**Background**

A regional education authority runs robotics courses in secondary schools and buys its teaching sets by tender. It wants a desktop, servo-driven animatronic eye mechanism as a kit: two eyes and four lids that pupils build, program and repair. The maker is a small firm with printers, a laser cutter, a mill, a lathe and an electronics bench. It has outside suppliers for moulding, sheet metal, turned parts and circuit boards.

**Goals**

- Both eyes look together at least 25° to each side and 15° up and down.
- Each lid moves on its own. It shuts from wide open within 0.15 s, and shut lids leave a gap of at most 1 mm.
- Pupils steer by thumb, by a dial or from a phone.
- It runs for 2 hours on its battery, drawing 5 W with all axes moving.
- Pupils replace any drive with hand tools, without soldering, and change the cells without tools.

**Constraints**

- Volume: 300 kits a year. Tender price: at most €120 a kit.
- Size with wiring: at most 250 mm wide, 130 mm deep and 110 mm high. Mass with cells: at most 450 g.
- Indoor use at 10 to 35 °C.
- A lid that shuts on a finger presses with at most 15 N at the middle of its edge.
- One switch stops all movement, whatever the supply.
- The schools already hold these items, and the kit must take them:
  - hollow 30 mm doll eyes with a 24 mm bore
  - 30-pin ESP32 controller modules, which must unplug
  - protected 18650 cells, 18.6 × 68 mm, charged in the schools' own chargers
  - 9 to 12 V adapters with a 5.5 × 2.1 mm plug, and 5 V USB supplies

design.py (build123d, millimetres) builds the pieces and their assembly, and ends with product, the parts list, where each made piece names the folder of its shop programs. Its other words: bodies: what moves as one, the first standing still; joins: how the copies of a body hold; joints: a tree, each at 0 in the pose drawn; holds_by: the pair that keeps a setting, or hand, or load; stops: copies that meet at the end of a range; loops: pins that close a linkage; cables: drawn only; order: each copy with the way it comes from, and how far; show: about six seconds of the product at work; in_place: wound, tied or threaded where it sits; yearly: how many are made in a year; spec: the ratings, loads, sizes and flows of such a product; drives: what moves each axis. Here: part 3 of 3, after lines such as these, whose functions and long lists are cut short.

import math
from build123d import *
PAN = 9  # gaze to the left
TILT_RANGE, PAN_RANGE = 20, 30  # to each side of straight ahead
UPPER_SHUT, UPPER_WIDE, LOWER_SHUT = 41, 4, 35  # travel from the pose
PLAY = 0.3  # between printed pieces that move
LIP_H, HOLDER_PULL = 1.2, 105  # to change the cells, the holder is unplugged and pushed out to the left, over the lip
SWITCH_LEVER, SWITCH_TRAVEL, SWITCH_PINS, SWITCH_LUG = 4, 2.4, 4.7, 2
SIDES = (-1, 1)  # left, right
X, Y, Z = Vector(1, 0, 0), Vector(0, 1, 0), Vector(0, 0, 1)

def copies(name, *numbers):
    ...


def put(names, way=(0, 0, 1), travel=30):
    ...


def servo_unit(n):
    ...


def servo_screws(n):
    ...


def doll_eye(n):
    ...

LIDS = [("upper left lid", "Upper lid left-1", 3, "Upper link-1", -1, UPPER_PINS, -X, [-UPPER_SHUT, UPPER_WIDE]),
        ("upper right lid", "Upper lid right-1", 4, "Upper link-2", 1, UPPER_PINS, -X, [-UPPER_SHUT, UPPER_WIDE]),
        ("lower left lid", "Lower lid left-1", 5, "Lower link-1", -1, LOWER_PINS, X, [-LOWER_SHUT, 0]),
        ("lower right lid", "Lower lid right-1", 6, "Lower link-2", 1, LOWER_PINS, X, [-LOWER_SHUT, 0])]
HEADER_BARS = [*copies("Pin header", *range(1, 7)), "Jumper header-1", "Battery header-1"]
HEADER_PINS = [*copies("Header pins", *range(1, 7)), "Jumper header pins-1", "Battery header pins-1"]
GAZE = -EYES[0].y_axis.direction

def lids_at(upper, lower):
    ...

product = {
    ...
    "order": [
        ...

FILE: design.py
        {"group": "knob unit", "steps": [
            put(["Potentiometer-1", "Potentiometer track-1", *copies("Potentiometer lug", 1, 2, 3), "Potentiometer shaft-1"]),
            put(copies("Sleeve", 3, 4, 5), -X, 5),
            put(["Knob-1", "Knob cap-1"])]},
        put(["@knob unit"]),
        {"group": "joystick", "steps": [
            put(["Joystick board-1", "Joystick gimbal-1", *copies("Joystick pot", 1, 2), "Joystick foot-1", "Joystick key-1", "Joystick axle-1", "Joystick stick-1"]),
            *[put([plug], -X, 10) for plug in copies("Joystick plug", *range(1, 6))]]},
        put(["@joystick"]),
        put(copies("Joystick screw", 1, 2, 3, 4)),
        {"group": "board", "steps": [
            put(["Expansion board-1"]),
            put(["USB C socket-1", "Micro USB socket-1"]),
            *[put([bar, pins]) for bar, pins in zip(HEADER_BARS, HEADER_PINS)],
            put([*copies("Module socket", 1, 2), "USB converter-1", "Barrel jack-1"]),
            put(["Jumper-1"])]},
        put(["@board"]),
        put(copies("Board screw", 1, 2, 3, 4)),
        put(["ESP32 module-1", "ESP32 solder-1", "ESP32 shield-1", "ESP32 USB socket-1"]),
        # each servo is centred by the controller before its horn goes on; the ends of each range are then stored in the controller
        {"group": "servo bank", "steps": [
            put(["Servo block-1"]),
            put(servo_unit(2), -Y),
            put(servo_screws(2), -X, 10),  # with a straight hex key, through the left finger's pilot holes
            put(["Servo horn-2"], -X, 3),
            put(["Horn screw-2"], -X, 6),
            *[step for _, _, n, _, side, *_ in LIDS for step in (put(servo_unit(n), X * side), put(servo_screws(n), X * side))]]},
        {"group": "cradle", "steps": [
            put(["Cradle-1"]),
            put(["Tilt link-1"]),
            put(["Tilt link screw-1"], X, 11)]},  # bites only in the thin cheek; it carries 12 N across, and no pull
        *[{"group": f"adaptor {n}", "steps": [put([f"Eye adaptor-{n}"]), put([f"Eye ring-{n}"], GAZE, 5)]} for n in (1, 2)],
        {"group": "eyes", "steps": [
            put(["Centre link-1"]),
            *[put([f"@adaptor {n}"], GAZE) for n in (1, 2)],
            put(copies("Eye pivot screw", 1, 2)),
            put(copies("Fork", 1, 2)),
            put(copies("Fork screw", 1, 2, 3, 4)),
            *[put(doll_eye(n), GAZE) for n in (1, 2)]]},
        {"group": "frame", "steps": [
            put(["Frame-1"]),
            # one eye's two lids at a time are nested, held between their uprights and hung on the outer pivot
            *[step for n, (side, hand) in enumerate(zip(SIDES, ("left", "right")), 1) for step in (
                put([f"Lower lid {hand}-1"]), put([f"Upper lid {hand}-1"]), put([f"Outer pivot screw-{n}"], X * side, 10))],
            put(["@cradle"], Z, 50),
            # The inner pivots' heads face each other. Each screw first forms its thread in the loose cradle, square and from outside;
            # here the fingers start it, and a long driver, leaning 15 to 20 degrees through the other side's empty lids, runs it in and seats it.
            *[put([f"Inner pivot screw-{n}"], X * -side, 10.5) for n, side in enumerate(SIDES, 1)],
            {"put": ["@eyes"], "path": [[0, 0, 0.45], [0, 60, 0]]},
            {"put": ["Centre link screw-1"], "path": [[0, 0, 12], [8, 0, 0], [0, 0, 30]]},  # the tilt link, still free behind, is swung up out of the driver's way
            put(["Centre link screw-2"]),
            put(["@servo bank"], Y, 50),
            put(copies("Block screw", 1, 2, 3, 4), -Z)]},
        put(["@frame"]),
        put(copies("Frame screw", 1, 2, 3, 4), Z, 12),  # in front the driver leans 2 degrees, past the outer pivots' heads
        put(servo_unit(1), Z, 40),
        put(servo_screws(1)),
        put(["Servo horn-1"]),
        put(["Horn screw-1"]),
        {"put": ["Pan bar-1"], "path": [[0, 3, 0], [0, 0, 1], [110, 0, 0]]},
        put(["Tongue screw-1", *copies("Bar screw", 1, 2)]),
        put(["Horn pivot screw-1"], X, 9),
        *[step for _, _, n, link, side, *_ in LIDS for step in (
            put([f"Servo horn-{n}"], X * side), put([f"Horn screw-{n}"], X * side), put([link], X * side), put([f"Lug screw-{n - 2}", f"Horn pivot screw-{n - 1}"], X * side))],
        {"group": "battery", "steps": [
            put(["Battery holder-1", *copies("Battery stud", 1, 2), *copies("Battery spring", 1, 2), "Battery bridge-1"]),
            put(copies("Cell", 1, 2))]},
        # it slides in under the strap's tongues and drops behind the lip; it takes some 11 N to push it out again
        {"put": ["@battery"], "path": [[0, 0, LIP_H + PLAY / 2], [-HOLDER_PULL, 0, 0]]},
        put(["Pack fuse-1"], -X),
        put(["Pack plug-1"], -X, 10),
        *[put([plug], Z, 10) for plug in (*copies("Servo plug", *range(1, 7)), *copies("Wire plug", *range(1, 9)), "Battery plug-1")],
        {"put": ["Wall tie-1", "Bundle tie-1"], "in_place": "tied"},
    ],
    "show": [
        {"move": {"power": SWITCH_TRAVEL}, "seconds": 0.2},
        {"move": {"pan": PAN + PAN_RANGE - 2, "stick.lean": 18}, "seconds": 0.7},
        {"move": {"pan": PAN - PAN_RANGE + 2, "stick.lean": -18}, "seconds": 0.9},
        {"move": {"pan": PAN, "stick.lean": 0}, "seconds": 0.5},
        {"move": {"tilt": TILT_RANGE - 2, "stick.tilt": -18, **lids_at(UPPER_WIDE, -10)}, "seconds": 0.7},
        {"move": {"tilt": 2 - TILT_RANGE, "stick.tilt": 18, **lids_at(-15, 0)}, "seconds": 0.9},
        {"move": {"tilt": 0, "stick.tilt": 0, **lids_at(0, 0)}, "seconds": 0.5},
        {"move": lids_at(-UPPER_SHUT, -LOWER_SHUT), "seconds": 0.3},
        {"move": lids_at(0, 0), "seconds": 0.4},
        {"move": {"upper right lid": -UPPER_SHUT, "lower right lid": -LOWER_SHUT}, "seconds": 0.5},
        {"move": {**lids_at(-20, -15), "knob": 90}, "seconds": 0.4},
        {"move": {**lids_at(0, 0), "knob": 0, "pan": 0}, "seconds": 0.5},
    ],
    "spec": {"grams": 400, "volts": 7.4, "watts": 5, "run_hours": 2},
}
